Teachers of radio history, and museums that give demonstrations, need a working long-wave receiver whose signal path can be followed by eye and by hand. The product is a battery-powered table radio with a crystal detector and two audio valves. People sitting all round a table must see the valves, the coil, the detector and the coupling between the stages while it plays.

An instructor connects the batteries, aerial, earth and loudspeaker, changes coils without tools, searches the crystal for a live spot and tunes. Headphones sometimes replace the loudspeaker, whose polarity must not get reversed once it is wired. Lessons bring a second coil up to the set's own, which must therefore tilt. The set lives in heated rooms that are dry in winter. A lift-off dust cover, made later by others, must be able to stand on the base and hook to it.

It is a premium product. The maker is a small instrument workshop that can pay for a dozen or so small dedicated tools, but no large ones. One person assembles each set at a bench.

| Item | Target or limit |
|---|---|
| Volume | 400 a year |
| Footprint | 420 x 380 mm at most |
| Height, coil fitted | 340 mm at most |
| Mass without batteries | 5 kg at most |
| Supplies | 4 V accumulator, 80 V battery |
| Valves | B4 base, 3.2 mm pins; 4 V, 0.06 A filament; bulb up to 58 mm |
| Coils | two 4 mm pins, 16 mm apart |
| Headphones | 4 mm plugs |
| Tuning, one coil, 200 pF aerial | 120 to 250 kHz |
| Scale | 100 divisions, at least 1 mm apart |
| Filament current | down by a quarter or more, and off |
| Drag of each control | 0.02 to 0.1 N m |
| Coil tilt | 10 degrees or more each way |
| Rough handling | 1 N m on a control at its stop; 30 N across the coil's top |
| Loudspeaker | speech from a local station clear at 2 m |

The designer's answer:

**What has to be seen, and what can hide**

The view from all round the table decides the layout. An upright front panel would show the parts to one side only, so I lay the panel flat on a box and stand the valves, transformers, coil and detector on it. The tuning capacitor and the rheostat have nothing to show at work, and go underneath. Above the panel the capacitor, with its vanes open, would need another 78 mm of length, and the 378 mm base would grow to 456 mm, past the limit of 420.

The panel is 264 x 258 mm. From front to back come the controls, the transformers and the valves; the detector and coil take one side. I consider standing the coil on a transformer, which would save panel. Its holder and coil rise 152 mm, though, and from the top of an 85 mm transformer they would reach 384 mm. On the panel they stop at about 300 mm.

The base is 378 x 344 mm, which leaves a ledge round the box for the dust cover. It carries two catches in front, two tongues behind and a lock plate. The box walls are 120 mm high: the capacitor hangs 72 mm below the panel, and some of the wiring runs beneath it.

**Covering the band with one coil**

I buy a 4 mH honeycomb coil. At 120 kHz it needs 440 pF in all. At 250 kHz it may see only 101 pF, and the 200 pF aerial alone would hold the top of the band down to 178 kHz. A 39 pF capacitor in series cuts the aerial's share to 33 pF. That leaves 68 pF for wiring, coil and open vanes.

The variable capacitor has ten moving vanes between eleven fixed ones, with 0.5 mm of air. Each gap overlaps by 1,580 mm², so 20 gaps give 8.85 x 1,580 x 20 / 0.5 = 560 pF (in units of 10⁻³ pF). Gaps of 1 mm would be easier to set, but would halve this, and the set would reach down only to 142 kHz. Vanes and spacers are blanked from aluminium strip, the vanes in compound dies that keep them flat. The set needs 21 vanes, and the strip's thickness sets their pitch. Two flats on the shaft key the moving vanes.

The dial turns through 180 degrees. At the inner ends of its shortest marks, at 39 mm radius, a division of 1.8 degrees measures 1.2 mm on an 85 mm dial. A curved washer presses the shaft down with 16 N. With friction of 0.2 at mean radii of 4.6 and 2.6 mm, the drag is 16 x 0.2 x 7.2 = 23 N mm.

At each end of the travel a cross pin in the shaft meets a sleeve 19 mm out. One newton metre makes 52 N there, and 52 x 16.3 / 1.53 = about 550 MPa in the 2.5 mm pin. That rules out brass, so it is a hardened dowel.

**Two stages on 80 volts**

Resistance coupling would save the transformers, but a 20 kilohm anode resistor drops 40 V at 2 mA, half the battery. I buy two 1:3 transformers. Each is bolted between two cast covers with feet. Each cover holds about 34 cm³ of metal; in iron the four would add about 0.6 kg and take the set over 5 kg, so they are aluminium, gravity die cast and enamelled. Moulded terminal blocks sit on top. Their ears are 11.4 mm thick in a 12 mm gap, so the bolts clamp the core and only spring washers press on the bakelite.

Both filaments run in parallel, about 33 ohms together when hot. A 30 ohm rheostat in their common lead brings 120 mA down to about 63 mA, or somewhat more, since cooler filaments resist less. Its wiper runs off the wire at one end, which switches the set off. There the pointer meets a pin with 38 N, which bends the 2.5 mm pin to about 60 MPa at most. At the other end a lug under the knob meets a screw head.

A slipped wire can short either battery, so a lead for each is to come in the box, with a fuse close to the battery in the pole that isn't earthed. Neither leads nor fuses are in the model yet. The anodes take about 4 mA, and get a quick 50 mA fuse rated for 80 V direct current. The filaments take 120 mA, and get a slow one of 250 mA. Switched on through the rheostat's 30 ohms, even cold filaments draw no more than 4 / 30 = 0.13 A.

**Things that plug in**

The panel is 5 mm phenolic laminate, which insulates and can be drilled, reamed and cut out in one set-up. Posts and sockets have knurled shanks pressed into reamed holes, with nuts below, so they cannot turn when a wire is clamped.

The loudspeaker's posts sit on a strip with two unequal split pins, for 4 mm and 3.3 mm sockets. The stout pin cannot enter the small socket, so the strip goes in one way round. Pulled out, it uncovers two 4 mm sockets for headphones.

Bare posts and sockets would put 80 V within reach of everyone round the table. The posts' nuts are therefore laminate, closed at the top and 14 mm across. They overhang the 9 mm seat by 2.5 mm all round, and the seat is only 1 mm high, so a finger reaches neither the seat nor the wire's bare end. Each socket on the panel wears a laminate cap. Pins pass the 4.5 mm hole in its 3 mm top, and fingers cannot. The valves' 15 mm pins still reach 12 mm into their sockets.

The coil's pins take the hardest knock. A push of 30 N, 111 mm above the joint, puts 1.7 N m into each 4 mm pin: about 290 MPa at the root and at most 370 MPa where the slit begins. Hard-drawn phosphor bronze yields at 500 MPa. The slits run so that the pins spring towards each other and stay stiff the way the coil is pushed.

The holder swings on two shoulder screws until its heel meets the panel, 15 degrees each way. The heel's lever is only 9.4 mm, so the push becomes 30 x 130 / 9.4 = about 410 N, shared by two brass brackets.

**Finding the spot on the crystal**

An arm on one ball keeps its point at a fixed distance, and meets the crystal's face along one arc only. I put two balls in series, pinched by a pair of cheeks under one screw, so the point reaches any spot and stays there. The whisker is 0.25 mm bronze with two coils, which should press with 0.012 to 0.02 N (an estimate).

**Making and assembling**

Rails and walls are mahogany, sawn, routed and varnished, with the grain along their length. The floor is plywood: solid wood 271 mm wide would move 1.4 mm for half a percent of shrinkage, against 0.3 mm of play on each side. Dial, rheostat knob and terminal blocks are moulded bakelite, tapered for the mould and with their threads in metal. Posts, sockets, shafts and the laminate nuts and caps are turned; flat brass pieces are cut by laser, and some are bent. Valves, windings, crystal, mica capacitors, resistance wire, locking tags, inserts and standard fasteners are bought.

The case is glued up separately. On the bench the panel receives its sockets, with the caps cemented over them, its posts and coil holder, then the rheostat and capacitor below and the transformers above. The wiring is soldered while everything can be reached. The dial and pointer are set against their stops, the panel is screwed down with seven screws, and the crystal, detector arm, strip, valves and coil go on last.

**Against the targets**

- Footprint: met, 378 x 344 mm against 420 x 380. Height: met, about 300 mm at any tilt against 340.
- Mass: estimated at 4.5 kg before wiring; to be weighed.
- Supplies: met, on three posts, one of them shared. Volume: six moulds, a casting die and four blanking tools, eleven against the dozen or so allowed, serve the 400 sets a year; not costed.
- Valves: met; a 58 mm bulb clears the nearest lead by 14 mm. Coils and headphones: met by the sockets' sizes.
- Tuning: 103 kHz at the bottom by calculation. The top depends on strays and is to be tested.
- Scale: met, 1.2 mm at the narrowest against 1.
- Filament current: met by calculation, about 63 mA or somewhat more against 90, with an off position.
- Drag: 0.023 N m for the dial and an estimated 0.045 N m for the rheostat; to be tested. Grease would take the dial below 0.02, and so would any friction under 0.17; the dial then needs a stiffer curved washer.
- Tilt: met, 15 degrees each way against 10. The drag of its pivots, which must also hold the leaning coil, has still to be worked out.
- Rough handling: the stop pins and coil pins hold by calculation. The brackets' feet see an estimated 190 MPa, so they are bent from half-hard strip; they, the coil's twine lashings and the knobs' set screws are to be tested.
- Loudspeaker: to be tested.
- Dry rooms: half a percent of shrinkage takes 0.2 mm off the 43 mm rails; a winter's test must show whether their glued mitres stay closed.

One weak spot stays open. The air gap has no reserve: whatever error remains in setting the lower plate narrows it on one side. How much error the vanes can bear, and a gauge to set the plate by, must be worked out before release. Another can hurt someone and must go before release. The second transformer's primary leads and terminals are bare, at 80 V, and within reach of everyone round the table. They need a clear insulating cover that comes off only with a tool. Its form and fixing have to be worked out: between the transformer's feet and the dial a flat wall has only 3.8 mm. The model still lacks this cover.

Metal at 80 V also shows while a post's nut is off, or a valve or plug is half drawn. The leaflet in the box, still to be written, must therefore have the 80 V battery disconnected before either is done.

design.py (build123d, millimetres) builds the pieces and their assembly, and ends with product, the parts list, where each made piece names the folder of its shop programs. Its other words: bodies: what moves as one, the first standing still; joins: how the copies of a body hold; joints: a tree, each at 0 in the pose drawn; stops: copies that meet at the end of a range; cables: drawn only; order: each copy with the way it comes from, and how far; show: about six seconds of the product at work; bends: pressed aside as the other moves; yearly: how many are made in a year; spec: the ratings, loads, sizes and flows of such a product; turn: leaves its place by turning. Part 1 of 3:

FILE: design.py
"""Two-valve battery receiver with a galena detector. Its front faces -x."""
from math import asin, cos, degrees, radians, sin, tan

from build123d import *


# Threads and fits
PITCH = {3: 0.5, 4: 0.7, 5: 0.8, 8: 1.25}
CLEAR = {3: 3.2, 4: 4.2}
ROOMY = {3: 3.6, 4: 4.8}  # where the pitch of the screws adds up from several pieces
NUT_AF = {3: 5.5, 4: 7, 5: 8, 8: 13}
NUT_H = {3: 2.4, 4: 3.2, 5: 2.5, 8: 6.8}  # the M5 nut is a thin one
WASHER = {3: (3.2, 7, 0.5), 4: (4.3, 9, 0.8), 6: (6.4, 12, 1.6), 8: (8.4, 16, 1.6)}
SUNK_D, SUNK_RIM = {3: 5.6, 4: 7.5}, 0.5  # DIN 963
CHEESE_D = 5.5  # ISO 1207; round, mushroom and pan heads to JIS B 1101, DIN 96 and DIN 923
HEADS = {"cheese": {3: (CHEESE_D, 2)}, "round": {2.5: (5, 1.7), 3: (5.5, 2), 4: (7, 2.6)}, "mushroom": {3: (6.9, 1.9)},
         "pan": {3: (7, 1.8)}}
WAVE_T, WAVE_GAP = 0.5, 0.6
PILOT = 0.7
RELIEF = 1.5
PLAY = 0.06
GRIP = 0.08  # the bulge near a split pin's tip is this much larger than its socket
SLIT, SLIT_ROOT, TIP_FLATS, TIP_L = 0.5, 2, 0.75, 3.5
SHANK_D, SHANK_L, SHANK_TIGHT = {3: 4, 4: 5, 5: 6}, 4, 0.08  # knurled shanks of posts and sockets, by their thread
RING_TAG_REACH, RING_TAG_W, RING_TAG_H = {3: 6, 4: 7}, 4.5, 8
DRAFT = 1

# Plinth
PLINTH_X, PLINTH_Y, PLINTH_H = 378, 344, 22
LEDGE_W, LEDGE_H, LEDGE_R = 9, 9, 5
CORNER_R, STEP_CORNER_R, STEP_EDGE_R = 6, 4, 1
RAIL_W, RAIL_REBATE, FLOOR_T, FLOOR_PLAY = 43, 7, 5, 0.3  # rebate and thickness
FLOOR_X, FLOOR_Y = (side - 2 * (RAIL_W - RAIL_REBATE + FLOOR_PLAY) for side in (PLINTH_X, PLINTH_Y))
FLOOR_SCREW, FITTING_SCREW, LOCK_SCREW, PANEL_SCREW = (3, 25), (2.5, 12), (2, 10), (3, 20)
FITTING_Y, FITTING_Z, FITTING_HOLES = (-111, 111), 17, (-10, 10)
CATCH_L, CATCH_W, CATCH_T, CATCH_LOOP, CATCH_H = 34, 8, 0.8, 11, 4.5
TONGUE_L, TONGUE_W, TONGUE_T, TONGUE_H = 28, 8, 1.5, 15
LOCK_L, LOCK_W, LOCK_T, LOCK_IN, LOCK_OFF = 54, 8, 1.5, 23, 4
LOCK_HOLES, LOCK_STUDS = (-3, 18), (-9, 9)
LOCK_STUD_D, LOCK_STUD_H, LOCK_SPIGOT = 4, 4.5, 3

# Box and panel
BOX_X, BOX_Y, WALL_H, WALL_T, WALL_REBATE, PANEL_T = 264, 258, 120, 12, 5, 5
SIDE_L = BOX_X - 2 * (WALL_T - WALL_REBATE)
SIDE_Y = (BOX_Y - WALL_T) / 2
PANEL_SCREW_X, FLOOR_SCREW_X = (-108, 0, 108), (-80, 80)  # floor screws
DETECTOR_Y = -92
FRONT_SCREW = (-124.5, DETECTOR_Y)
PANEL_SCREWS = [(x, y) for y in (-SIDE_Y, SIDE_Y) for x in PANEL_SCREW_X] + [FRONT_SCREW]
FLOOR_SCREWS = [(x, y) for y in (-SIDE_Y, SIDE_Y) for x in FLOOR_SCREW_X]

# Binding posts, sockets and loudspeaker strip
POSTS = {"+80": (-26, -108.5), "-4": (11, -108.5), "+4": (48, -108.5), "aerial": (113, -32), "earth": (113, 42)}
STUD_L = 12
POST_D, POST_SEAT, POST_H = 9, 1, 9.5
THUMB_D, THUMB_H, THUMB_TAPPED, THUMB_DRILLED = 14, 12, 9.3, 10.1  # overhangs the post's seat
SOCKET_D, SOCKET_H, SOCKET_DEPTH, MOUTH_D, MOUTH_ANGLE = 7, 19, 16, 6, 60
CAP_D, CAP_H, CAP_HOLE = 9.5, SOCKET_H + 3, 4.5  # valves and loudspeaker strip stand on the caps
B4_PIN_D, B4_PIN_L, B4_BORE = 3.2, 15, 3.3  # B4 valve base
BANANA_D = 4  # 4 mm banana plug
B4 = {"anode": (0, -9.75), "grid": (0, 6.5), "f+": (8, 0), "f-": (-8, 0)}
VALVES = [(81, -13), (81, 84)]
VALVE_SOCKETS = [{pin: (x + u, y + v) for pin, (u, v) in B4.items()} for x, y in VALVES]
BULB_D, BULB_Z, GLASS_T, VALVE_BASE_D, VALVE_BASE_H = 55, 62, 1, 37, 35
STRIP_X, STRIP_Y, STRIP_W, STRIP_L, STRIP_T = -105, -25, 18, 90, 8
SPEAKER = [(STRIP_X, 12.5), (STRIP_X, -35)]
STRIP_RECESS_D = 13
PHONES = [(STRIP_X, -63), (STRIP_X, -49)]  # take the banana plugs of headphones once the strip is pulled
SOCKETS = [*VALVE_SOCKETS[0].values(), *VALVE_SOCKETS[1].values(), SPEAKER[1]]
WIDE_SOCKETS = [SPEAKER[0], *PHONES]

# Transformers: the first stage stands next to the detector
TRANSFORMERS = [(3, -20), (3, 72)]
CORE_T, CORE_W, CORE_H, CORE_R, CORE_Z = 12, 80, 60, 7, 42.5  # the four bolts draw both covers onto this stack
WINDING_D, WINDING_W = 46, 32
COVER_W, COVER_H, COVER_T, COVER_R, COVER_WALL, COVER_DRAFT = 82, 85, 4, 6, 3, 2
BULGE_R, BULGE_W, BULGE_EDGE_R, HOOD_H, HOOD_TOP, HOOD_BLEND = 30, 44, 4, 8.5, 80, 8
BOLT_Y, BOLT_Z = (-33, 33), (10.5, 77.5)
FOOT_W, FOOT_L, FOOT_T, FOOT_HOLE, FOOT_SEAT = 16, 25.5, 4.5, 16, 4.2
SILL_H, SILL_T = 3.5, 7
FOOT_SCREWS = [(x + s * (CORE_T / 2 + FOOT_HOLE), y + v) for x, y in TRANSFORMERS for s in (-1, 1) for v in BOLT_Y]
EARTHED_FEET = [FOOT_SCREWS[3], FOOT_SCREWS[6]]  # countersinks and joint faces are bare of enamel
EAR_T = CORE_T - WAVE_GAP
TERMINAL_PITCH = 14.5
TERMINAL_Y = [(i - 1.5) * TERMINAL_PITCH for i in range(4)]
FLANGE_W, FLANGE_L, FLANGE_T = 22, 64, 4.5
FIN_T, FIN_W, FIN_H = 2.5, 20, 5.5
RIB_T, RIB_W, RIB_H, WEB_W, WEB_H, TERMINAL_Z = 3, 17, 17, 9, 15, 14
OUTLET_X, OUTLET_D, OUTLET_LEAN = 4.5, 1.5, 10
TAG_W, TAG_L, TAG_T, TAG_EYE = 6, 23, 0.5, 9
CLIP_EYE, CLIP_TAIL, CLIP_L = 4.5, 6.5, 5.5
CLIP_KNEE = FLANGE_T + WEB_H - TERMINAL_Z + 1.5 * TAG_T
BLOCK_INSERT_AF, BLOCK_INSERT_WAIST = 5, 4.2  # DIN 16903
TERMINAL_NUT_D, TERMINAL_NUT_H, TERMINAL_NECK_D, TERMINAL_NECK_H = 9, 7.5, 7, 2.5
NUT_SEAT = WEB_W / 2 - 1
HOOK_SEAT = NUT_SEAT + NUT_H[3] + WASHER[3][2]
LEAD_D, LEAD_R, HOOK_TAIL = 2, 3, 2
LEAD_FRONT, LEAD_BACK, LEAD_TOPS, LEAD_END = -13, 34, (112, 107), -16
LEADS = [[(x + LEAD_BACK, y + v) for v in TERMINAL_Y] for x, y in TRANSFORMERS]
EYELETS = LEADS[0] + LEADS[1]
EYELET_D, EYELET_WALL, EYELET_RIM_D = 3, 0.4, 4.5  # DIN 7340; they anchor the leads in the panel

# Dial and knob bush
DIAL = (-75, 69.5)
DIAL_Z = 0.5
DIAL_D, DIAL_RIM, DIAL_FLAT_D, DIAL_T = 85, 2, 66, 8
DIAL_KNOB_D, DIAL_TOP_D, DIAL_H, DIAL_FLUTES, DIAL_BUSH_Z = 34, 29, 30.5, 20, 14
DIVISIONS, DIAL_SWEEP, DIAL_READING = 100, 180, 60
DIAL_RANGE = [(DIAL_READING - n) * DIAL_SWEEP / DIVISIONS for n in (DIVISIONS, 0)]
TICK_DEPTH, INDEX_L = 0.3, 8
SHAFT_D, SHAFT_FLAT = 6, 2.4
BUSH_D, BUSH_L, SET_SCREW_L = 12, 9, 6

# Variable capacitor: 20 air gaps of 0.5 mm and 1,580 mm2 give 560 pF
VANE_T, VANE_GAP, MOVING_VANES = 0.5, 0.5, 10
SPACER_T, VANE_PITCH = VANE_T + 2 * VANE_GAP, 2 * (VANE_T + VANE_GAP)
ROTOR_R, HUB_D, SEAT_D, STATOR_R, STATOR_CUT_R, SPACER_D = 33, 14, 8, 44, 9, 9
SEAT_FLATS, HUB_FLATS, JOURNAL_D = 6.4, 12, 4
END_PLATE_T, END_PLATE_R, TIE_R, TIE_L, MOUNT_R = 4, 26, 39, 60, 20
SLEEVE_D, SLEEVE_L = 8, 12
STOP_D, STOP_L, STOP_TIGHT = 2.5, 26, 0.03
TIES = [(TIE_R * cos(radians(a)), TIE_R * sin(radians(a))) for a in (-75, 0, 75)]
MOUNT_ANGLE = DIAL_SWEEP / 2 + degrees(asin((STOP_D + SLEEVE_D) / 2 / MOUNT_R))
MOUNTS = [(MOUNT_R * cos(radians(a)), MOUNT_R * sin(radians(a))) for a in (-MOUNT_ANGLE, MOUNT_ANGLE, 180)]
TUNER_SCREWS = [(DIAL[0] + x, DIAL[1] + y) for x, y in MOUNTS]
TUNER_Z = -PANEL_T - SLEEVE_L - END_PLATE_T
COLLAR_L = SLEEVE_L + VANE_PITCH / 2
ROTOR_END, STATOR_END = COLLAR_L + MOVING_VANES * VANE_PITCH, SLEEVE_L + MOVING_VANES * VANE_PITCH + VANE_T
SEAT_END = ROTOR_END + 9.5  # the thrust shoulder, 2 mm beyond the rotor's nut
FRAME_L = SEAT_END + WASHER[JOURNAL_D][2]  # the tie nuts set the lower plate, and so centre the vanes
STOP_Z = END_PLATE_T + SLEEVE_L / 2
TUNING_TOP, TUNING_END = DIAL_Z + DIAL_BUSH_Z + BUSH_L - 0.5 - TUNER_Z, FRAME_L + END_PLATE_T + 3

MICA_L, MICA_W, MICA_T, MICA_REACH = 16, 12, 4, 26

# Rheostat
RHEOSTAT = (-60, -34)
KNOB_D, KNOB_H, KNOB_RIM, KNOB_Z, KNOB_FLUTES = 41, 14, 11.5, 3.5, 80
POINTER_L, POINTER_W, POINTER_T = 28.5, 6, 1.5
PIN_R, PIN_ANGLE, PIN_D, PIN_H, PIN_FLANGE_D, PIN_FLANGE_T = 26.5, 142, 2.5, 6, 6.5, 1
STOP_PIN = (RHEOSTAT[0] + PIN_R * cos(radians(PIN_ANGLE)), RHEOSTAT[1] + PIN_R * sin(radians(PIN_ANGLE)))
POINTER_TIP = 2
OFF = PIN_ANGLE + degrees(asin((PIN_D + POINTER_TIP) / 2 / PIN_R)) - 180
FULL = OFF + 265
WOUND = (OFF + 20, FULL + 4)  # the wiper is clear of the wire at one stop, and covers its last turn at the other
LUG_FROM, LUG_TO, LUG_H, LUG_ANGLE = 8, 16, 2.8, 34  # under the knob
BASE_D, BASE_FLANGE, DRUM_D, BASE_H, BASE_HOLE_R = 44, 4, 38, 12, 14
FIBRE_T, FIBRE_W, FIBRE_END, WIRE_D, ELEMENT_Z, NUT_SLOT_R = 0.8, 9, 14, 0.3, 4, 16  # FIBRE_END in degrees
FIBRE_R = DRUM_D / 2 + WIRE_D
BLADE_T, BLADE_W, BLADE_HUB_D, WIPER_L, CONTACT_EYE = 0.5, 5, 13, 24, 22
SHOE_L, SHOE_W, SHOE_WING, SHOE_ANGLE, SHOE_R = 4, 6, 2, 30, 1
THRUST_D, THRUST_T, WIPER_FLATS, WIPER_STUD = 10, 2, 3, 6
LIVE_ANGLE, DEAD_ANGLE = FULL + 16, OFF - 10
CONTACT_ANGLE = (LIVE_ANGLE + DEAD_ANGLE) / 2 + 180
STOP_ANGLE = FULL - 180 + LUG_ANGLE + degrees(asin(CHEESE_D / 2 / BASE_HOLE_R))
BASE_TERMINAL, *BASE_MOUNTS = [(BASE_HOLE_R * cos(radians(a)), BASE_HOLE_R * sin(radians(a)))
                               for a in (CONTACT_ANGLE, 0, 180, STOP_ANGLE)]
*RHEOSTAT_SCREWS, STOP_SCREW = [(RHEOSTAT[0] + x, RHEOSTAT[1] + y) for x, y in BASE_MOUNTS]
COUNTERSINKS = [(PANEL_SCREWS, 3, 2 * PANEL_SCREW[0]), (RHEOSTAT_SCREWS, 3, SUNK_D[3] + 2 * SUNK_RIM),
                (TUNER_SCREWS, 4, SUNK_D[4] + 2 * SUNK_RIM)]
NUT_POCKET = 5
BASE_Z = -PANEL_T - BASE_H
WIPER_Z = BASE_Z - BLADE_T - WAVE_GAP
THRUST_Z = -PANEL_T - THRUST_T - 0.5

# Detector
PILLAR, CUP = (-61.5, DETECTOR_Y), (-108, DETECTOR_Y)
PILLAR_D, PILLAR_H, PILLAR_FLANGE_D, PILLAR_FLANGE_T, PILLAR_BALL_Z = 9, 15, 12, 1.5, 27
BALL_D, NECK_D = 6, 3
LINK_L, LINK_ANGLE, LINK_W, LINK_END_R, LINK_T, LINK_GAP, LINK_EYE_D = 14, 38, 12, 4.5, 2.5, 4.4, 2
ARM_L, ARM_ANGLE, ARM_D, ARM_THIN_D, ARM_FLARE_D, ARM_STUD = 37, 16, 7, 5.5, 8, 8
ARM_KNOB_D, ARM_KNOB_L, ARM_TAPPED, ARM_DRILLED = 13.5, 11, 8.8, 9.6
WHISKER_AT, WHISKER_D, WHISKER_R, WHISKER_TURNS, WHISKER_PITCH = 32, 0.25, 2.75, 2, 2
WHISKER_ROOT, WHISKER_STEM, WHISKER_BEND, WHISKER_PRESS, WHISKER_POINT, WHISKER_HOLE = 3.5, 11.5, 1, 0.5, 0.1, 0.4
CUP_D, CUP_H, CUP_SLOT, CUP_FLOOR, CUP_WELL_D, CUP_WELL, CUP_SCREW_Z = 18, 14, 9.5, 4, 9, 1.5, 8.5
CRYSTAL_L, CRYSTAL_W, CRYSTAL_H = 9, 5, 8.5
THUMBSCREW_D, THUMBSCREW_H, THUMBSCREW_L = 8.5, 5.5, 11
WHISKER_Z = PILLAR_BALL_Z + LINK_L * sin(radians(LINK_ANGLE)) + WHISKER_AT * sin(radians(ARM_ANGLE))
WHISKER_DROP = WHISKER_Z - CUP_FLOOR - CRYSTAL_H + WHISKER_PRESS

# Coil holder and coil; heights count from the pivot
PIVOT_X, PIVOT_Y, PIVOT_Z, LEAN, SWING = 88.5, -92.5, 17, 9.5, 15
PIVOT_D, PIVOT_L, PIVOT_THREAD, PIVOT_HOLE = 4, 10, 4.5, 4.1  # shoulder screw DIN 923 M3 x 10
BRACKET_T = 2  # thick enough for its feet to be tapped
BRACKET_H, BRACKET_TOP_W, BRACKET_W, LEG_W, LEG_H, LEG_L, LEG_HOLE = 23, 18, 30, 7.5, 9, 11.5, 6.5
CLAW_W, CLAW_L = 4, 4.5  # long enough to be bent
LEG_Y = (-(BRACKET_W - LEG_W) / 2, (BRACKET_W - LEG_W) / 2)
WEDGE_L, WEDGE_W, WEDGE_H, WEDGE_ANGLE, MATE_Z, HEEL_W, HEEL_STEP = 36, 9, 31, 14, 23.5, 27, 1.5
HEEL_Z = (PIVOT_Z - HEEL_W / 2 * sin(radians(SWING))) / cos(radians(SWING))  # ends the swing
BRACKET_SCREWS = [(PIVOT_X + s * (WEDGE_L / 2 + LEG_HOLE), PIVOT_Y + y) for s in (-1, 1) for y in LEG_Y]
CHEEK_T, CHEEK_FROM, CHEEK_TO, CHEEK_BOLT, CHEEK_RECESS_D, CHEEK_SEAT = 3, 1, 29, 12.5, 8, 9.8
COIL_PIN_X, COIL_PIN_D, COIL_PIN_L = (-8, 8), 4, 15  # French two-pin coil plug
INSERT_D, INSERT_FLOAT, COIL_SOCKET_L, COIL_SHANK_L = 6, 0.5, 27, 22
SOCKET_FLAT = WEDGE_L / 2 + BRACKET_T + WAVE_GAP - PIVOT_L - COIL_PIN_X[1]  # the pivot's shoulder is tightened on it
PIGTAIL_D, PIGTAILS = 3, [(PIVOT_X + x, PIVOT_Y) for x in COIL_PIN_X]  # ways from the sockets through heel and panel
PLUG_SCREW = 18
PLATE_T, PLATE_W, PLATE_FROM, PLATE_FULL, LIP_L = 1, 20, 13, 27, 10
COIL_D, COIL_BORE, COIL_W, RING_T = 80, 57, 28, 1.5
LASH_ANGLE, LASH_W, LASH_T, LASH_TURNS = 35, 6, 0.8, 6
TAPE_T, TAPE_FOLD, TAPE_ANGLE = 0.2, 4, 22
COIL_Z = WEDGE_H + COIL_D / 2
LIP_Z = COIL_Z - (COIL_D + PLATE_T - (WEDGE_L + PLATE_T) * sin(radians(LASH_ANGLE))) / 2 / cos(radians(LASH_ANGLE))

# Slotted screws: diameter, length, head, and whether it is a wood screw
SCREWS = {
    "Floor screw": (*FLOOR_SCREW, "sunk", True), "Fitting screw": (*FITTING_SCREW, "round", True),
    "Plate screw": (*LOCK_SCREW, "sunk", True), "Panel screw": (*PANEL_SCREW, "sunk", True),
    "Cover bolt": (4, 25, "round"), "Foot screw": (4, 16, "sunk"), "Terminal screw": (3, 20, "round"),
    "Tag screw": (3, 10, "mushroom"), "Tie bolt": (4, TIE_L, "round"), "Tuner screw": (4, 25, "sunk"),
    "Pigtail screw": (4, 10, "round"), "Element screw": (3, 12, "cheese"), "Base screw": (3, 16, "sunk"),
    "Stop screw": (3, 16, "cheese"), "Swivel screw": (3, 14, "round"), "Bracket screw": (3, 8, "cheese"),
    "Cheek bolt": (3, 25, "round"), "Plug screw": (3, 14, "round")}

CUT = Mode.SUBTRACT
STANDING = (Align.CENTER, Align.CENTER, Align.MIN)
FLIP, TO_BACK, TO_FRONT, TO_LEFT, TO_RIGHT = Rot(180, 0, 0), Rot(0, 90, 0), Rot(0, -90, 0), Rot(-90, 0, 0), Rot(90, 0, 0)
SPINDLE = Rot(0, 0, -sum(DIAL_RANGE) / 2)
OUTLETS = [[Pos(OUTLET_X, y) * Rot(0, lean, 0) for y in TERMINAL_Y] for lean in (OUTLET_LEAN, 0)]
ELEMENT_ENDS = [Rot(0, 0, a) * Pos(0, 0, ELEMENT_Z) * TO_BACK for a in (LIVE_ANGLE, DEAD_ANGLE)]
CHEEK_PLACE = Pos(0, WEDGE_W / 2, 0) * Rot(-WEDGE_ANGLE, 0, 0) * Rot(-90, 0, 180)


# Features that many pieces share

def rod(d, z0, z1, mode=Mode.ADD):
    with Locations((0, 0, (z0 + z1) / 2)):
        Cylinder(d / 2, abs(z1 - z0), mode=mode)


def holes(places, d, z0, z1):
    with Locations(*places):
        rod(d, z0, z1, CUT)


def turned(*corners):
    """A body of revolution about z through corners (diameter, z)."""
    with BuildPart() as p:
        with BuildSketch(Plane.XZ):
            Polygon((0, corners[0][1]), *[(d / 2, z) for d, z in corners], (0, corners[-1][1]), align=None)
        revolve(axis=Axis.Z)
    return p.part


def sector(start, end, *corners):
    """Corners (radius, z), swept about z from one angle to another."""
    with BuildPart() as p:
        with BuildSketch(Plane.XZ):
            Polygon(*corners, align=None)
        revolve(axis=Axis.Z, revolution_arc=end - start)
    return p.part.rotate(Axis.Z, start)


def mirrored(*half):
    """A polygon from the corners of its right half."""
    Polygon(*half, *[(-x, y) for x, y in reversed(half)], align=None)


def stud(d, root, tip, relief=False):
    """A threaded end with its chamfer and, where a nut runs up to the shoulder, its relief."""
    way = 1 if tip > root else -1
    add(turned((d, root + way * RELIEF * relief), (d, tip - way * 0.7 * PITCH[d]), (d - 1.4 * PITCH[d], tip)))
    if relief:
        rod(d - 1.4 * PITCH[d], root, root + way * RELIEF)


def knurl(d, z0, z1, teeth, depth=0.25, lean=0):
    with PolarLocations(d / 2, teeth), Locations((0, 0, (z0 + z1) / 2)):
        Box(depth * 1.41, depth * 1.41, z1 - z0, rotation=(0, -lean, 45), mode=CUT)


def knurled_stud(d, length):
    """A stud below a knurled shank, which is pressed into the laminate: it places the piece and keeps it from turning."""
    across = SHANK_D[d] + SHANK_TIGHT
    add(turned((across, 0), (across, 0.6 - SHANK_L), (across - 0.6, -SHANK_L)))
    knurl(across, -SHANK_L, -1, 4 * SHANK_D[d] + 2)
    stud(d, -SHANK_L, -length)

def split_pin(d, stem, length):
    """A slit pin for a bore d, pointing down from z = 0. Its halves spring along y; two flats free the bulge along x."""
    add(turned((stem, 0), (stem, 3 - length), (d + GRIP, 2 - length), (d + GRIP, 1.5 - length), (d - 1, -length)))
    with Locations((0, 0, -length)):
        Box(2 * d, SLIT, length - SLIT_ROOT, align=STANDING, mode=CUT)
        with GridLocations(TIP_FLATS * d + 1, 0, 2, 1):
            Box(1, d, TIP_L, align=STANDING, mode=CUT)


def shaft_flat(z0, z1, x=SHAFT_FLAT):
    with Locations((x + 1, 0, z0)):
        Box(2, SHAFT_D, z1 - z0, align=STANDING, mode=CUT)


def bent(corners, t, width, radius=None):
    """Strip of thickness t along a middle line (x, z), bent with an inside radius, which is t unless given."""
    with BuildPart() as p:
        with BuildSketch(Plane.XZ):
            with BuildLine():
                FilletPolyline(*corners, radius=(radius or t) + t / 2)
            trace(line_width=t)
        extrude(amount=width / 2, both=True)
    return p.part


def wire(path, d):
    with BuildPart() as p:
        with BuildSketch(Plane(path @ 0, z_dir=path % 0)):
            Circle(d / 2)
        sweep(path=path)
    return p.part

# Case

def rail(length, fittings=False, lock=False):
    """A mitred plinth rail along x, its outer edge on y = 0."""
    with BuildPart() as p:
        for inset, z, corner, edge in ((0, LEDGE_H, CORNER_R, LEDGE_R), (LEDGE_W, PLINTH_H, STEP_CORNER_R, STEP_EDGE_R)):
            with BuildSketch(), Locations((0, length / 2)):
                RectangleRounded(length - 2 * inset, length - 2 * inset, corner)
            extrude(amount=z)
            fillet(p.edges().group_by(Axis.Z)[-1], edge)
        with BuildSketch():
            Trapezoid(length, RAIL_W, 45, align=(Align.CENTER, Align.MIN))
        extrude(amount=PLINTH_H, mode=Mode.INTERSECT)
        with Locations((0, RAIL_W, PLINTH_H)):
            Box(length, 2 * RAIL_REBATE, 2 * FLOOR_T, mode=CUT)
        if fittings:
            holes([Pos(y + v, LEDGE_W, FITTING_Z) * TO_LEFT for y in FITTING_Y for v in FITTING_HOLES],
                  PILOT * FITTING_SCREW[0], 0, FITTING_SCREW[1])
        if lock:
            holes([(-y, LOCK_IN, PLINTH_H) for y in LOCK_HOLES], PILOT * LOCK_SCREW[0], -LOCK_SCREW[1], 0)
    return p.part


def make_front_rail():
    return rail(PLINTH_Y, fittings=True, lock=True)


def make_rear_rail():
    return rail(PLINTH_Y, fittings=True)


def make_side_rail():
    return rail(PLINTH_X)


def make_floor():
    """Mahogany-faced plywood, underside up."""
    d = FLOOR_SCREW[0]
    with BuildPart() as p:
        Box(FLOOR_X, FLOOR_Y, FLOOR_T, align=STANDING)
        with Locations(*[(x, y, FLOOR_T) for x, y in FLOOR_SCREWS]):
            CounterSinkHole(d / 2 + 0.25, d, counter_sink_angle=90)
    return p.part


def end_wall(pilots):
    """Along x, its outer face on y = 0; the side walls are glued into its rebates."""
    with BuildPart() as p:
        Box(BOX_Y, WALL_T, WALL_H, align=(Align.CENTER, Align.MIN, Align.MIN))
        with Locations((-BOX_Y / 2, WALL_T), (BOX_Y / 2, WALL_T)):
            Box(2 * WALL_T, 2 * WALL_REBATE, WALL_H, align=STANDING, mode=CUT)
        for x, y in pilots:
            holes([(-y, x + BOX_X / 2, WALL_H)], PILOT * PANEL_SCREW[0], PANEL_T - PANEL_SCREW[1] - 1, 0)
    return p.part


def make_front_wall():
    return end_wall([FRONT_SCREW])


def make_rear_wall():
    return end_wall([])


def make_side_wall():
    with BuildPart() as p:
        Box(SIDE_L, WALL_T, WALL_H, align=STANDING)
        holes([(x, 0, WALL_H) for x in PANEL_SCREW_X], PILOT * PANEL_SCREW[0], PANEL_T - PANEL_SCREW[1] - 1, 0)
        holes([(x, 0) for x in FLOOR_SCREW_X], PILOT * FLOOR_SCREW[0], 0, FLOOR_SCREW[1] - FLOOR_T + 1)
    return p.part


def make_catch():
    """A staple for the hook of the cover."""
    x, low, high = (CATCH_LOOP - CATCH_T) / 2, CATCH_T / 2, CATCH_H - CATCH_T / 2
    with BuildPart() as p:
        add(bent([(-CATCH_L, low), (-x, low), (-x, high), (x, high), (x, low), (CATCH_L, low)], CATCH_T, CATCH_W))
        with BuildSketch():
            SlotOverall(CATCH_L, CATCH_W)
        extrude(amount=CATCH_H, mode=Mode.INTERSECT)
        holes([(v, 0) for v in FITTING_HOLES], FITTING_SCREW[0] + 0.2, 0, CATCH_T)
    return p.part


def make_tongue():
    # locates the back of the cover
    with BuildPart() as p:
        with BuildSketch():
            SlotOverall(TONGUE_L, TONGUE_W)
            with Locations((0, TONGUE_H / 2 - 1)):
                SlotOverall(TONGUE_H + 2, TONGUE_W, rotation=90)
        extrude(amount=TONGUE_T)
        holes([(v, 0) for v in FITTING_HOLES], FITTING_SCREW[0] + 0.2, 0, TONGUE_T)
    return p.part


def make_lock_plate():
    with BuildPart() as p:
        with BuildSketch(), Locations((0, LOCK_OFF)):
            RectangleRounded(LOCK_W, LOCK_L, 0.5)
        extrude(amount=LOCK_T)
        holes([(0, y) for y in LOCK_STUDS], LOCK_SPIGOT, 0, LOCK_T)
        with Locations(*[(0, y, LOCK_T) for y in LOCK_HOLES]):
            CounterSinkHole(LOCK_SCREW[0] / 2 + 0.1, LOCK_SCREW[0], counter_sink_angle=90)
    return p.part


def make_lock_stud():
    with BuildPart() as p:
        rod(LOCK_STUD_D, 0, LOCK_STUD_H)
        chamfer(p.edges().sort_by(Axis.Z)[-1], 0.5)
        rod(LOCK_SPIGOT - 0.1, 0.1 - LOCK_T, 0)
    return p.part


def make_panel():
    with BuildPart() as p:
        Box(BOX_X, BOX_Y, PANEL_T, align=(Align.CENTER, Align.CENTER, Align.MAX))
        holes(POSTS.values(), SHANK_D[4], -PANEL_T, 0)
        holes(SOCKETS + WIDE_SOCKETS, SHANK_D[3], -PANEL_T, 0)
        holes([PILLAR, CUP], CLEAR[4], -PANEL_T, 0)
        holes([*EYELETS, STOP_PIN, STOP_SCREW], CLEAR[3], -PANEL_T, 0)
        holes(FOOT_SCREWS, ROOMY[4], -PANEL_T, 0)
        holes(BRACKET_SCREWS, ROOMY[3], -PANEL_T, 0)
        holes([DIAL, RHEOSTAT, *PIGTAILS], SHAFT_D + 1, -PANEL_T, 0)
        for places, d, head in COUNTERSINKS:
            with Locations(*places):
                CounterSinkHole(CLEAR[d] / 2, head / 2, counter_sink_angle=90)
        with Locations((DIAL[0] - (DIAL_D + INDEX_L) / 2, DIAL[1])):  # the dial's index line
            Box(INDEX_L, TICK_DEPTH * 1.41, TICK_DEPTH * 1.41, rotation=(45, 0, 0), mode=CUT)
    return p.part


# Posts and sockets

def post_head():
    rod(POST_D, 0, POST_SEAT)
    stud(4, POST_SEAT, POST_H, relief=True)


def make_binding_post():
    with BuildPart() as p:
        post_head()
        knurled_stud(4, STUD_L)
    return p.part


def plug_post(bore):
    # a nut holds it in the strip, and it ends in a split pin
    with BuildPart() as p:
        post_head()
        knurled_stud(5, STRIP_T)
        with Locations((0, 0, -STRIP_T)):
            split_pin(bore, bore - 2 * PLAY, B4_PIN_L)
    return p.part


def make_speaker_post():
    return plug_post(B4_BORE)


def make_stout_speaker_post():
    return plug_post(BANANA_D)


def make_post_nut():
    """Insulating and blind, so that it hides the post."""
    with BuildPart() as p:
        rod(THUMB_D, 0, THUMB_H)
        chamfer(p.edges().filter_by(GeomType.CIRCLE), 0.5)
        rod(4, 0, THUMB_TAPPED, CUT)
        rod(4 - PITCH[4], 0, THUMB_DRILLED, CUT)
        knurl(THUMB_D, 0, THUMB_H, 30)
    return p.part


def pin_socket(bore):
    """Its mouth leads a pin in; the pin's unslit root stays in the cap."""
    with BuildPart() as p:
        rod(SOCKET_D, 0, SOCKET_H)
        knurled_stud(3, STUD_L)
        throat = SOCKET_H - (MOUTH_D - bore) / 2 / tan(radians(MOUTH_ANGLE / 2))
        add(turned((bore, SOCKET_H - SOCKET_DEPTH), (bore, throat), (MOUTH_D, SOCKET_H)), mode=CUT)
    return p.part


def make_socket():
    """Takes one pin of a B4 valve base."""
    return pin_socket(B4_BORE)


def make_wide_socket():
    """Takes a 4 mm banana plug."""
    return pin_socket(BANANA_D)


def make_socket_cap():
    """Lets a pin through to the socket, but no finger."""
    with BuildPart() as p:
        rod(CAP_D, 0, CAP_H)
        rod(SOCKET_D + 0.1, 0, SOCKET_H, CUT)
        rod(CAP_HOLE, 0, CAP_H, CUT)
    return p.part


def make_speaker_strip():
    with BuildPart() as p:
        Box(STRIP_W, STRIP_L, STRIP_T, align=STANDING)
        with Locations(*[Pos(0, y - STRIP_Y) * FLIP for x, y in SPEAKER]):
            CounterBoreHole(SHANK_D[5] / 2, STRIP_RECESS_D / 2, NUT_H[5])
    return p.part


# Transformers

def bulge(inset):
    """The swelling over the winding, which blends into a hood over its lead-outs; with an inset, their hollow."""
    r, h, top = BULGE_R - inset, CORE_T / 2 + HOOD_H - inset, HOOD_TOP - CORE_Z - inset
    way = Vector(1, 0).rotate(Axis.Z, degrees(asin((h + inset + HOOD_BLEND) / (BULGE_R + HOOD_BLEND))))
    hood = ((BULGE_R + HOOD_BLEND) * way.X, h)
    with BuildPart() as p:
        with BuildSketch(Plane.YZ.shift_origin((0, CORE_Z, -CORE_T / 2))) as s:
            with BuildLine():
                RadiusArc((-r, 0), r * way, r)
                RadiusArc(hood, r * way, HOOD_BLEND + inset)
                Polyline(hood, (top - 1, h), (top + 1, 0), (-r, 0))
            make_face()
            fillet(s.vertices().sort_by(Axis.X)[-2], BULGE_EDGE_R + 1 - inset)
        extrude(amount=BULGE_W, both=True)
        with BuildSketch(Plane.XZ):
            Trapezoid(BULGE_W - 2 * inset, BULGE_R, 82, align=(Align.CENTER, Align.MIN))
        extrude(amount=-COVER_H, mode=Mode.INTERSECT)
        flanks = p.faces().sort_by(Axis.X)
        fillet(flanks[0].edges() + flanks[-1].edges() - p.edges().group_by(Axis.Z)[0], BULGE_EDGE_R - inset)
    return p.part


def cover_casting():
    """Lies on its joint face, the feet along z, with stock under their soles."""
    with BuildPart() as foot:
        with BuildSketch(Plane.XZ.offset(-FOOT_T)) as s:
            Trapezoid(FOOT_W + 0.6, FOOT_L, 90 - COVER_DRAFT, align=(Align.CENTER, Align.MIN))
            fillet(s.vertices().group_by(Axis.Y)[-1], FOOT_W / 2 - 0.5)
        extrude(amount=2 * FOOT_T)
        fillet(foot.edges().group_by(Axis.Y)[-1].sort_by(Axis.Z)[1:], 2.5)
    with BuildPart() as p:
        with BuildSketch(), Locations((0, COVER_H)):
            RectangleRounded(COVER_W + 1, COVER_H + 2 * COVER_R, COVER_R, align=(Align.CENTER, Align.MAX))
        extrude(amount=COVER_T, taper=COVER_DRAFT)
        fillet(p.edges().group_by(Axis.Z)[-1], 2)
        add(bulge(0))
        fillet(p.faces().filter_by(Plane.XY).sort_by(Axis.Z)[1].inner_wires()[0].edges(), 2)
        with BuildSketch():  # sill between the feet
            Rectangle(2 * BOLT_Y[1], 2 * SILL_H)
        extrude(amount=SILL_T, taper=12)
        fillet(p.edges().sort_by_distance((0, SILL_H, COVER_T))[0], 1.5)
        with Locations(*[Pos(y, 0, 0.2) * Rot(DRAFT, 0, 0) for y in BOLT_Y]):
            add(foot.part)
        add(bulge(COVER_WALL), mode=CUT)
        split(bisect_by=Plane((0, -1.5, 0), z_dir=(0, 1, -tan(radians(COVER_DRAFT)))))
    return p.part


def make_transformer_cover():
    with BuildPart() as p:
        add(cover_casting())
        split(bisect_by=Plane.ZX)
        holes([(y, z) for y in BOLT_Y for z in BOLT_Z], CLEAR[4], 0, COVER_T)
        with Locations(*[Pos(y, FOOT_SEAT, FOOT_HOLE) * TO_LEFT for y in BOLT_Y]):
            add(turned((CLEAR[4], -FOOT_T), (CLEAR[4], (CLEAR[4] - SUNK_D[4]) / 2), (SUNK_D[4] + 1, 0.5)), mode=CUT)
    return p.part


def block_ears():
    """Two ears under a terminal block, through which the upper cover bolts pass."""
    drop = COVER_H - BOLT_Z[1]
    with BuildPart() as p:
        with BuildSketch(Plane.YZ), Locations(*[(y, -drop + 1.5) for y in BOLT_Y]):
            Trapezoid(10, 2 * drop - 3.5, 97)
            with Locations((0, drop - 1.5)):
                Rectangle(11.4, 1)
        extrude(amount=CORE_T / 2, taper=DRAFT, both=True)
        split(bisect_by=Plane.YZ.offset(CORE_T / 2 - EAR_T))
    return p.part


def ear_holes():
    holes([Pos(0, y, BOLT_Z[1] - COVER_H) * TO_BACK for y in BOLT_Y], CLEAR[4], -CORE_T, CORE_T)


def finned_moulding():
    with BuildPart() as p:
        add(block_ears())
        with BuildSketch(), Locations(((CORE_T - EAR_T) / 2, 0)):
            Rectangle(EAR_T, COVER_W)
        extrude(amount=-COVER_H / 2, taper=DRAFT, mode=Mode.INTERSECT)
        with BuildSketch():
            RectangleRounded(FLANGE_W, FLANGE_L, 1)
        extrude(amount=FLANGE_T, taper=2 * DRAFT)
        with BuildSketch(Plane.XY.offset(FLANGE_T)), GridLocations(0, TERMINAL_PITCH, 1, 5):
            RectangleRounded(FIN_W + 1, FIN_T + 0.5, 0.8)
        extrude(amount=FIN_H, taper=2 * DRAFT)
    return p.part


def make_finned_block():
    # moulded over four tapped inserts, on which the tags are clamped
    with BuildPart() as p:
        add(finned_moulding())
        ear_holes()
        with Locations(*[(0, y) for y in TERMINAL_Y]):
            add(make_block_insert(), mode=CUT)
            rod(CLEAR[3], 0, FLANGE_T, CUT)
        holes(OUTLETS[1], OUTLET_D, 0, FLANGE_T)
    return p.part


def ribbed_moulding():
    with BuildPart() as p:
        with BuildSketch(Plane.YZ):
            RectangleRounded(FLANGE_L, FLANGE_T, 1, align=(Align.CENTER, Align.MIN))
        extrude(amount=FLANGE_W / 2, taper=DRAFT, both=True)
        with BuildSketch(Plane.YZ), Locations((0, FLANGE_T + WEB_H / 2 - 1)):
            Rectangle(4 * TERMINAL_PITCH, WEB_H + 2)
        extrude(amount=WEB_W / 2, taper=DRAFT, both=True)
        with BuildSketch(Plane.YZ), Locations((0, FLANGE_T + RIB_H / 2 - 1)), GridLocations(TERMINAL_PITCH, 0, 5, 1):
            RectangleRounded(RIB_T, RIB_H + 2, 1)
        extrude(amount=RIB_W / 2, taper=DRAFT, both=True)
        with BuildSketch(*[Plane(Pos(-NUT_SEAT, y, TERMINAL_Z) * TO_FRONT) for y in TERMINAL_Y]):
            RegularPolygon(NUT_AF[3] / 2 + 0.1, 6, major_radius=False)
        extrude(amount=NUT_H[3], taper=-DRAFT, mode=CUT)
        add(block_ears())
    return p.part


def make_ribbed_block():
    with BuildPart() as p:
        add(ribbed_moulding())
        ear_holes()
        holes([Pos(0, y, TERMINAL_Z) * TO_BACK for y in TERMINAL_Y], CLEAR[3], -WEB_W, WEB_W)
        holes(OUTLETS[0], OUTLET_D, -1, FLANGE_T + 1)
    return p.part


def make_solder_tag():
    with BuildPart() as p:
        with BuildSketch():
            SlotOverall(TAG_L, TAG_W)
        extrude(amount=TAG_T)
        rod(CLEAR[3], 0, TAG_T, CUT)
        holes([(x, 0) for x in (-TAG_EYE, OUTLET_X, TAG_EYE)], OUTLET_D, 0, TAG_T)
    return p.part


def make_terminal_clip():
    """Lies under a terminal screw's head, takes a lead-out in its eye, and is folded over the top of the ribbed block."""
    with BuildPart() as p:
        add(bent([(-CLIP_TAIL, TAG_T / 2), (CLIP_KNEE, TAG_T / 2), (CLIP_KNEE, CLIP_L + 1)], TAG_T, TAG_W))
        with BuildSketch(Plane.YZ):
            SlotOverall(2 * CLIP_L, TAG_W, rotation=90)
        extrude(amount=TAG_L, both=True, mode=Mode.INTERSECT)
        rod(CLEAR[3], 0, TAG_T, CUT)
        holes([(-CLIP_EYE, 0)], OUTLET_D, 0, TAG_T)
    return p.part


def make_terminal_nut():
    with BuildPart() as p:
        rod(TERMINAL_NECK_D, 0, TERMINAL_NECK_H)
        rod(TERMINAL_NUT_D, TERMINAL_NECK_H, TERMINAL_NUT_H)
        rod(3, 0, TERMINAL_NUT_H, CUT)
        knurl(TERMINAL_NUT_D, TERMINAL_NECK_H, TERMINAL_NUT_H, 30)
    return p.part


def lead(seat, reach, corners):
    """A hook round the screw at seat, a straight along its x, then an arch back and down through the panel."""
    hook = seat * Rot(0, 0, -degrees(asin(LEAD_R / reach)))
    tail, start, middle, end = ((hook * Pos(p)).position for p in ((HOOK_TAIL, -LEAD_R), (0, -LEAD_R), (-LEAD_R, 0), (0, LEAD_R)))
    with BuildLine() as path:
        Line(tail, start)
        ThreePointArc(start, middle, end)
        FilletPolyline(end, *[(x, 0, z) for x, z in corners], (LEAD_BACK, 0, LEAD_END), radius=LEAD_R)
    return path.wire()


def hooked_path():
    x, z, top = -HOOK_SEAT - LEAD_D / 2, COVER_H + TERMINAL_Z, LEAD_TOPS[0]
    return lead(Pos(x, 0, z) * TO_FRONT, top - z, [(x, top), (LEAD_BACK, top)])


def looped_path():
    z, top = COVER_H + FLANGE_T + TAG_T + LEAD_D / 2, LEAD_TOPS[1]
    return lead(Pos(0, 0, z) * Rot(0, 0, 180), -LEAD_FRONT, [(LEAD_FRONT, z), (LEAD_FRONT, top), (LEAD_BACK, top)])


def make_hooked_lead():
    return wire(hooked_path(), LEAD_D)


def make_looped_lead():
    return wire(looped_path(), LEAD_D)


# Tuner

def make_knob_bush():
    # knurled and moulded into a knob; its set screw bears on the shaft's flat
    with BuildPart() as p:
        rod(BUSH_D, 0, BUSH_L)
        rod(SHAFT_D, 0, BUSH_L, CUT)
        holes([Pos(0, 0, BUSH_L / 2) * TO_BACK], 3, 0, BUSH_D)
    return p.part

def make_dial():
    bevel = Vector((DIAL_D - DIAL_FLAT_D) / 2, 0, DIAL_RIM - DIAL_T)
    flank = Vector((DIAL_TOP_D - DIAL_KNOB_D) / 2, 0, DIAL_H - DIAL_T)
    with BuildPart() as p:
        add(turned((DIAL_D, 0), (DIAL_D - 0.2, DIAL_RIM), (DIAL_FLAT_D, DIAL_T), (DIAL_KNOB_D, DIAL_T), (DIAL_TOP_D, DIAL_H - 1.5),
                   (DIAL_TOP_D - 2, DIAL_H - 1), (DIAL_TOP_D - 2.5, DIAL_H)))
        fillet(p.edges().sort_by(Axis.Z)[-1], 0.8)
        with PolarLocations(DIAL_KNOB_D / 2 + 1.5, DIAL_FLUTES), Locations(Plane((0, 0, DIAL_T + 1.5), z_dir=flank)):
            rod(4.6, 0, DIAL_H, CUT)
        add(turned((BUSH_D + 6, 0), (BUSH_D + 4, DIAL_BUSH_Z), (BUSH_D, DIAL_BUSH_Z), (BUSH_D, DIAL_BUSH_Z + BUSH_L)), mode=CUT)
        with BuildSketch(Plane.XZ), Locations((DIAL_KNOB_D / 2, 0)):
            Trapezoid((DIAL_FLAT_D - DIAL_KNOB_D) / 2, DIAL_T / 2, 60, align=Align.MIN)
        revolve(axis=Axis.Z, mode=CUT)
        edge = Plane((DIAL_D / 2 - 0.1, 0, DIAL_RIM), x_dir=bevel, z_dir=bevel.cross(Vector(0, 1, 0))).location
        for length, marks in ((9, range(0, DIVISIONS + 1, 10)), (6, range(5, DIVISIONS, 10)),
                              (3.5, [n for n in range(DIVISIONS) if n % 5])):
            with Locations(*[Rot(0, 0, 180 + (n / DIVISIONS - 0.5) * DIAL_SWEEP) * edge for n in marks]):
                Box(2 * length, TICK_DEPTH * 1.41, TICK_DEPTH * 1.41, rotation=(45, 0, 0), mode=CUT)
        holes([Pos(0, 0, DIAL_BUSH_Z + BUSH_L / 2) * TO_BACK], CLEAR[3], 0, DIAL_KNOB_D)  # way to the set screw
    return p.part

def make_tuning_shaft():
    # a spring washer over its collar presses its lower shoulder onto the thrust washer, as a hand on the dial does
    with BuildPart() as p:
        rod(SHAFT_D - PLAY, -COLLAR_L, TUNING_TOP)
        rod(HUB_D, -COLLAR_L, -WAVE_GAP)
        stud(SEAT_D, -COLLAR_L, -SEAT_END)
        rod(JOURNAL_D - PLAY, -TUNING_END, -SEAT_END)
        ends = p.edges().sort_by(Axis.Z)
        chamfer([ends[0], ends[-1]], 0.5)
        for across, top in ((HUB_FLATS, 0), (SEAT_FLATS, -COLLAR_L)):  # flats for a spanner, and flats that key the vanes
            with Locations((0, 0, -SEAT_END)), GridLocations(0, across + 2, 1, 2):
                Box(HUB_D, 2, SEAT_END + top, align=STANDING, mode=CUT)
        shaft_flat(TUNING_TOP - BUSH_L, TUNING_TOP)
        holes([Pos(0, 0, STOP_Z) * TO_BACK], STOP_D - STOP_TIGHT, -SHAFT_D, SHAFT_D)
    return p.part


def keyed_hole(t):
    """Fits the two flats of the tuning shaft."""
    with BuildSketch() as s:
        Circle((SEAT_D + 0.1) / 2)
        Rectangle(SEAT_FLATS + 0.1, HUB_D, mode=Mode.INTERSECT)
        fillet(s.vertices(), 0.3)
    extrude(s.sketch, amount=t, mode=CUT)


def make_moving_vane():
    with BuildPart() as p:
        with BuildSketch() as s:
            Circle(ROTOR_R)
            split(bisect_by=Plane.YZ)
            Circle(HUB_D / 2)
            fillet(s.vertices().filter_by_position(Axis.X, -0.1, 0.1), 1)
        extrude(amount=VANE_T)
        keyed_hole(VANE_T)
    return p.part


def make_fixed_vane():
    with BuildPart() as p:
        with BuildSketch() as s:
            Circle(STATOR_R)
            Circle(STATOR_CUT_R, mode=CUT)
            split(bisect_by=Plane.YZ)
            fillet(s.vertices().group_by(Axis.X)[0], 1)
        extrude(amount=VANE_T)
        holes(TIES, CLEAR[4], 0, VANE_T)
    return p.part


def ring(bore, d, t):
    with BuildPart() as p:
        rod(d, 0, t)
        rod(bore, 0, t, CUT)
    return p.part


def make_rotor_spacer():
    """Blanked from the same coil as the stator's spacers, so that both stacks have one pitch; the last keeps the nut off the vanes."""
    with BuildPart() as p:
        rod(HUB_D, 0, SPACER_T)
        keyed_hole(SPACER_T)
    return p.part


def make_stator_spacer():
    return ring(CLEAR[4], SPACER_D, SPACER_T)


def make_sleeve():
    return ring(CLEAR[4], SLEEVE_D, SLEEVE_L)


def bearing_plate(bore):
    with BuildPart() as p:
        with BuildSketch() as s:
            Circle(STATOR_R + 1)
            split(bisect_by=Plane.YZ)
            Circle(END_PLATE_R)
            fillet(s.vertices().filter_by_position(Axis.X, -0.1, 0.1), 4)
        extrude(amount=END_PLATE_T)
        holes(TIES + MOUNTS, CLEAR[4], 0, END_PLATE_T)
        rod(bore, 0, END_PLATE_T, CUT)
    return p.part


def make_end_plate():
    return bearing_plate(SHAFT_D)


def make_thrust_plate():
    return bearing_plate(JOURNAL_D)


# Rheostat

def make_rheostat_knob():
    top = KNOB_D / 2 - KNOB_RIM * tan(radians(2 * DRAFT))
    with BuildPart() as p:
        with BuildSketch(Plane.XZ):
            with BuildLine():
                Polyline((0, KNOB_H), (0, 0), (KNOB_D / 2, 0), (top, KNOB_RIM), (top - 1.5, KNOB_RIM + 1.2))
                TangentArc((0, KNOB_H), (top - 1.5, KNOB_RIM + 1.2), tangent=(1, 0))
            make_face()
        revolve(axis=Axis.Z)
        knurl(KNOB_D / 2 + top, -1, KNOB_RIM + 1, KNOB_FLUTES, 0.5, 2 * DRAFT)
        rod(BUSH_D, 0, BUSH_L, CUT)
        with BuildSketch(Plane.XY.rotated((0, 0, 90))):
            mirrored(*[(r * tan(radians(LUG_ANGLE)), r) for r in (LUG_FROM, LUG_TO)])
            Rectangle(POINTER_W + 0.4, KNOB_D, mode=CUT)
        extrude(amount=-LUG_H)
        holes([Pos(0, 0, BUSH_L / 2) * TO_BACK], CLEAR[3], 0, KNOB_D)  # way to the set screw
    return p.part


def make_pointer():
    """Cemented between the knob's lugs."""
    half = [(0, POINTER_W / 2), (7 - POINTER_L, POINTER_W / 2), (3 - POINTER_L, POINTER_TIP / 2), (-POINTER_L, POINTER_TIP / 2)]
    with BuildPart() as p:
        with BuildSketch():
            Polygon(*half, *[(x, -y) for x, y in reversed(half)], align=None)
            Circle(BUSH_D / 2)
        extrude(amount=POINTER_T)
        rod(SHAFT_D + 0.4, 0, POINTER_T, CUT)
    return p.part


def make_stop_pin():
    with BuildPart() as p:
        rod(PIN_D, 0, PIN_H)
        chamfer(p.edges().sort_by(Axis.Z)[-1], 0.3)
        rod(PIN_FLANGE_D, 0, PIN_FLANGE_T)
        stud(3, 0, -PANEL_T - 3.5)
    return p.part


def base_moulding():
    # its flange lies against the panel; the element is wrapped round the drum, and bolted by its bare ends to a land
    drum = BASE_H - BASE_FLANGE
    with BuildPart() as p:
        add(turned((DRUM_D - 0.3, 0), (DRUM_D, drum), (BASE_D - 0.2, drum), (BASE_D, BASE_H)))
        with BuildSketch(Plane.XY.offset(drum)):
            Circle(FIBRE_R)
            Polygon((0, 0), *[Vector(BASE_D, 0).rotate(Axis.Z, a) for a in (WOUND[1] + 2, WOUND[0] - 2)], align=None, mode=Mode.INTERSECT)
        extrude(amount=-drum, taper=DRAFT)
        add(turned((THRUST_D + 1, THRUST_Z - BASE_Z), (THRUST_D + 1.2, BASE_H)), mode=CUT)
        for places, z, way in ((BASE_MOUNTS, 0, 1), ([BASE_TERMINAL], BASE_H, -1)):
            with BuildSketch(Plane.XY.offset(z)), Locations(*places):
                RegularPolygon(NUT_AF[3] / 2 + 0.2, 6, major_radius=False)
            extrude(amount=way * NUT_POCKET, taper=DRAFT, mode=CUT)
        with BuildSketch(), Locations(*[Rot(0, 0, a) * Pos(NUT_SLOT_R + 0.1, 0) for a in (LIVE_ANGLE, DEAD_ANGLE)]):
            Rectangle(NUT_H[3] + 0.4, NUT_AF[3] + 0.3, align=(Align.MAX, Align.CENTER))
        extrude(amount=ELEMENT_Z + 3.3, taper=DRAFT, mode=CUT)
    return p.part


def make_rheostat_base():
    with BuildPart() as p:
        add(base_moulding())
        rod(SHAFT_D, 0, BASE_H, CUT)
        holes([*BASE_MOUNTS, BASE_TERMINAL], CLEAR[3], 0, BASE_H)
        holes(ELEMENT_ENDS, CLEAR[3], FIBRE_R - SCREWS["Element screw"][1], BASE_D)
    return p.part


def element(start, end, grown=0):
    r, top = FIBRE_R - grown, BASE_H - BASE_FLANGE - WIRE_D + grown
    t, w = FIBRE_T + 2 * grown, FIBRE_W + 2 * grown
    return sector(start, end, (r, top), (r, top - w), (r + t, top - w), (r + t, top))


def make_bare_strip():
    """The fibre on which the resistance wire is wound; the wiper stands on its unwound end when the set is off."""
    with BuildPart() as p:
        add(element(DEAD_ANGLE - FIBRE_END, LIVE_ANGLE + FIBRE_END))
        holes(ELEMENT_ENDS, ROOMY[3], 0, BASE_D)
    return p.part


def make_rheostat_shaft():
    with BuildPart() as p:
        rod(SHAFT_D - PLAY, WIPER_Z, KNOB_Z + BUSH_L - 0.5)
        chamfer(p.edges().sort_by(Axis.Z)[-1], 0.5)
        rod(THRUST_D, THRUST_Z, THRUST_Z + THRUST_T)
        stud(4, WIPER_Z, WIPER_Z - WIPER_STUD)
        shaft_flat(KNOB_Z, KNOB_Z + BUSH_L)
        with Locations(*[(s * (WIPER_FLATS / 2 + 1), 0, WIPER_Z - WIPER_STUD) for s in (-1, 1)]):
            Box(2, SHAFT_D, WIPER_STUD, align=STANDING, mode=CUT)
    return p.part


def make_wiper():
    # a bronze leaf, keyed on two flats and sprung 0.5 mm against the winding; its shoe rides over the turns
    knee = Vector(SHOE_W / 2, BLADE_T / 2)
    wing = knee + Vector(SHOE_WING, 0).rotate(Axis.Z, SHOE_ANGLE)
    with BuildPart() as p:
        with BuildSketch():
            Circle(BLADE_HUB_D / 2)
            with Locations((WIPER_L / 2, 0)):
                SlotOverall(WIPER_L, BLADE_W)
        extrude(amount=BLADE_T)
        with Locations(Pos(FIBRE_R, 0) * Rot(0, 0, 90)):
            add(bent([(-wing.X, wing.Y), (-knee.X, knee.Y), knee, wing], BLADE_T, SHOE_L, SHOE_R))
        with BuildSketch():
            Circle(CLEAR[4] / 2)
            Rectangle(WIPER_FLATS + 0.2, SHAFT_D, mode=Mode.INTERSECT)
        extrude(amount=BLADE_T, mode=CUT)
    return p.part


def make_contact_strip():
    # leads the current from the spring washer to a solder eye
    with BuildPart() as p:
        with BuildSketch():
            Circle(BLADE_HUB_D / 2)
            with Locations((CONTACT_EYE / 2, 0)):
                SlotCenterToCenter(CONTACT_EYE, TAG_W + 1)
        extrude(amount=BLADE_T)
        rod(SHAFT_D + 0.4, 0, BLADE_T, CUT)
        holes([(BASE_HOLE_R, 0)], CLEAR[3], 0, BLADE_T)
        holes([(CONTACT_EYE, 0)], OUTLET_D, 0, BLADE_T)
    return p.part


# Detector

def make_detector_pillar():
    with BuildPart() as p:
        add(turned((PILLAR_FLANGE_D, 0), (PILLAR_FLANGE_D, PILLAR_FLANGE_T), (PILLAR_D, PILLAR_FLANGE_T), (PILLAR_D, PILLAR_H),
                   (NECK_D, PILLAR_H + 3), (NECK_D, PILLAR_BALL_Z)))
        with Locations((0, 0, PILLAR_BALL_Z)):
            Sphere(BALL_D / 2)
        stud(4, 0, -STUD_L)
    return p.part


def make_swivel_cheek():
    """Two of them pinch the balls of pillar and arm in their seats."""
    ends = [(-LINK_L / 2, 0), (LINK_L / 2, 0)]
    with BuildPart() as p:
        with BuildSketch() as s:
            with BuildLine():
                for side in (-1, 1):
                    ThreePointArc((-LINK_L - 1, 0), (0, side * LINK_W / 2), (LINK_L + 1, 0))
            make_face()
            fillet(s.vertices(), LINK_END_R)
        extrude(amount=-LINK_T)
        rod(CLEAR[3], -LINK_T, 0, CUT)
        holes(ends, LINK_EYE_D, -LINK_T, 0)
        with Locations(*ends), Locations((0, 0, LINK_GAP / 2)):
            Sphere(BALL_D / 2, mode=CUT)
    return p.part
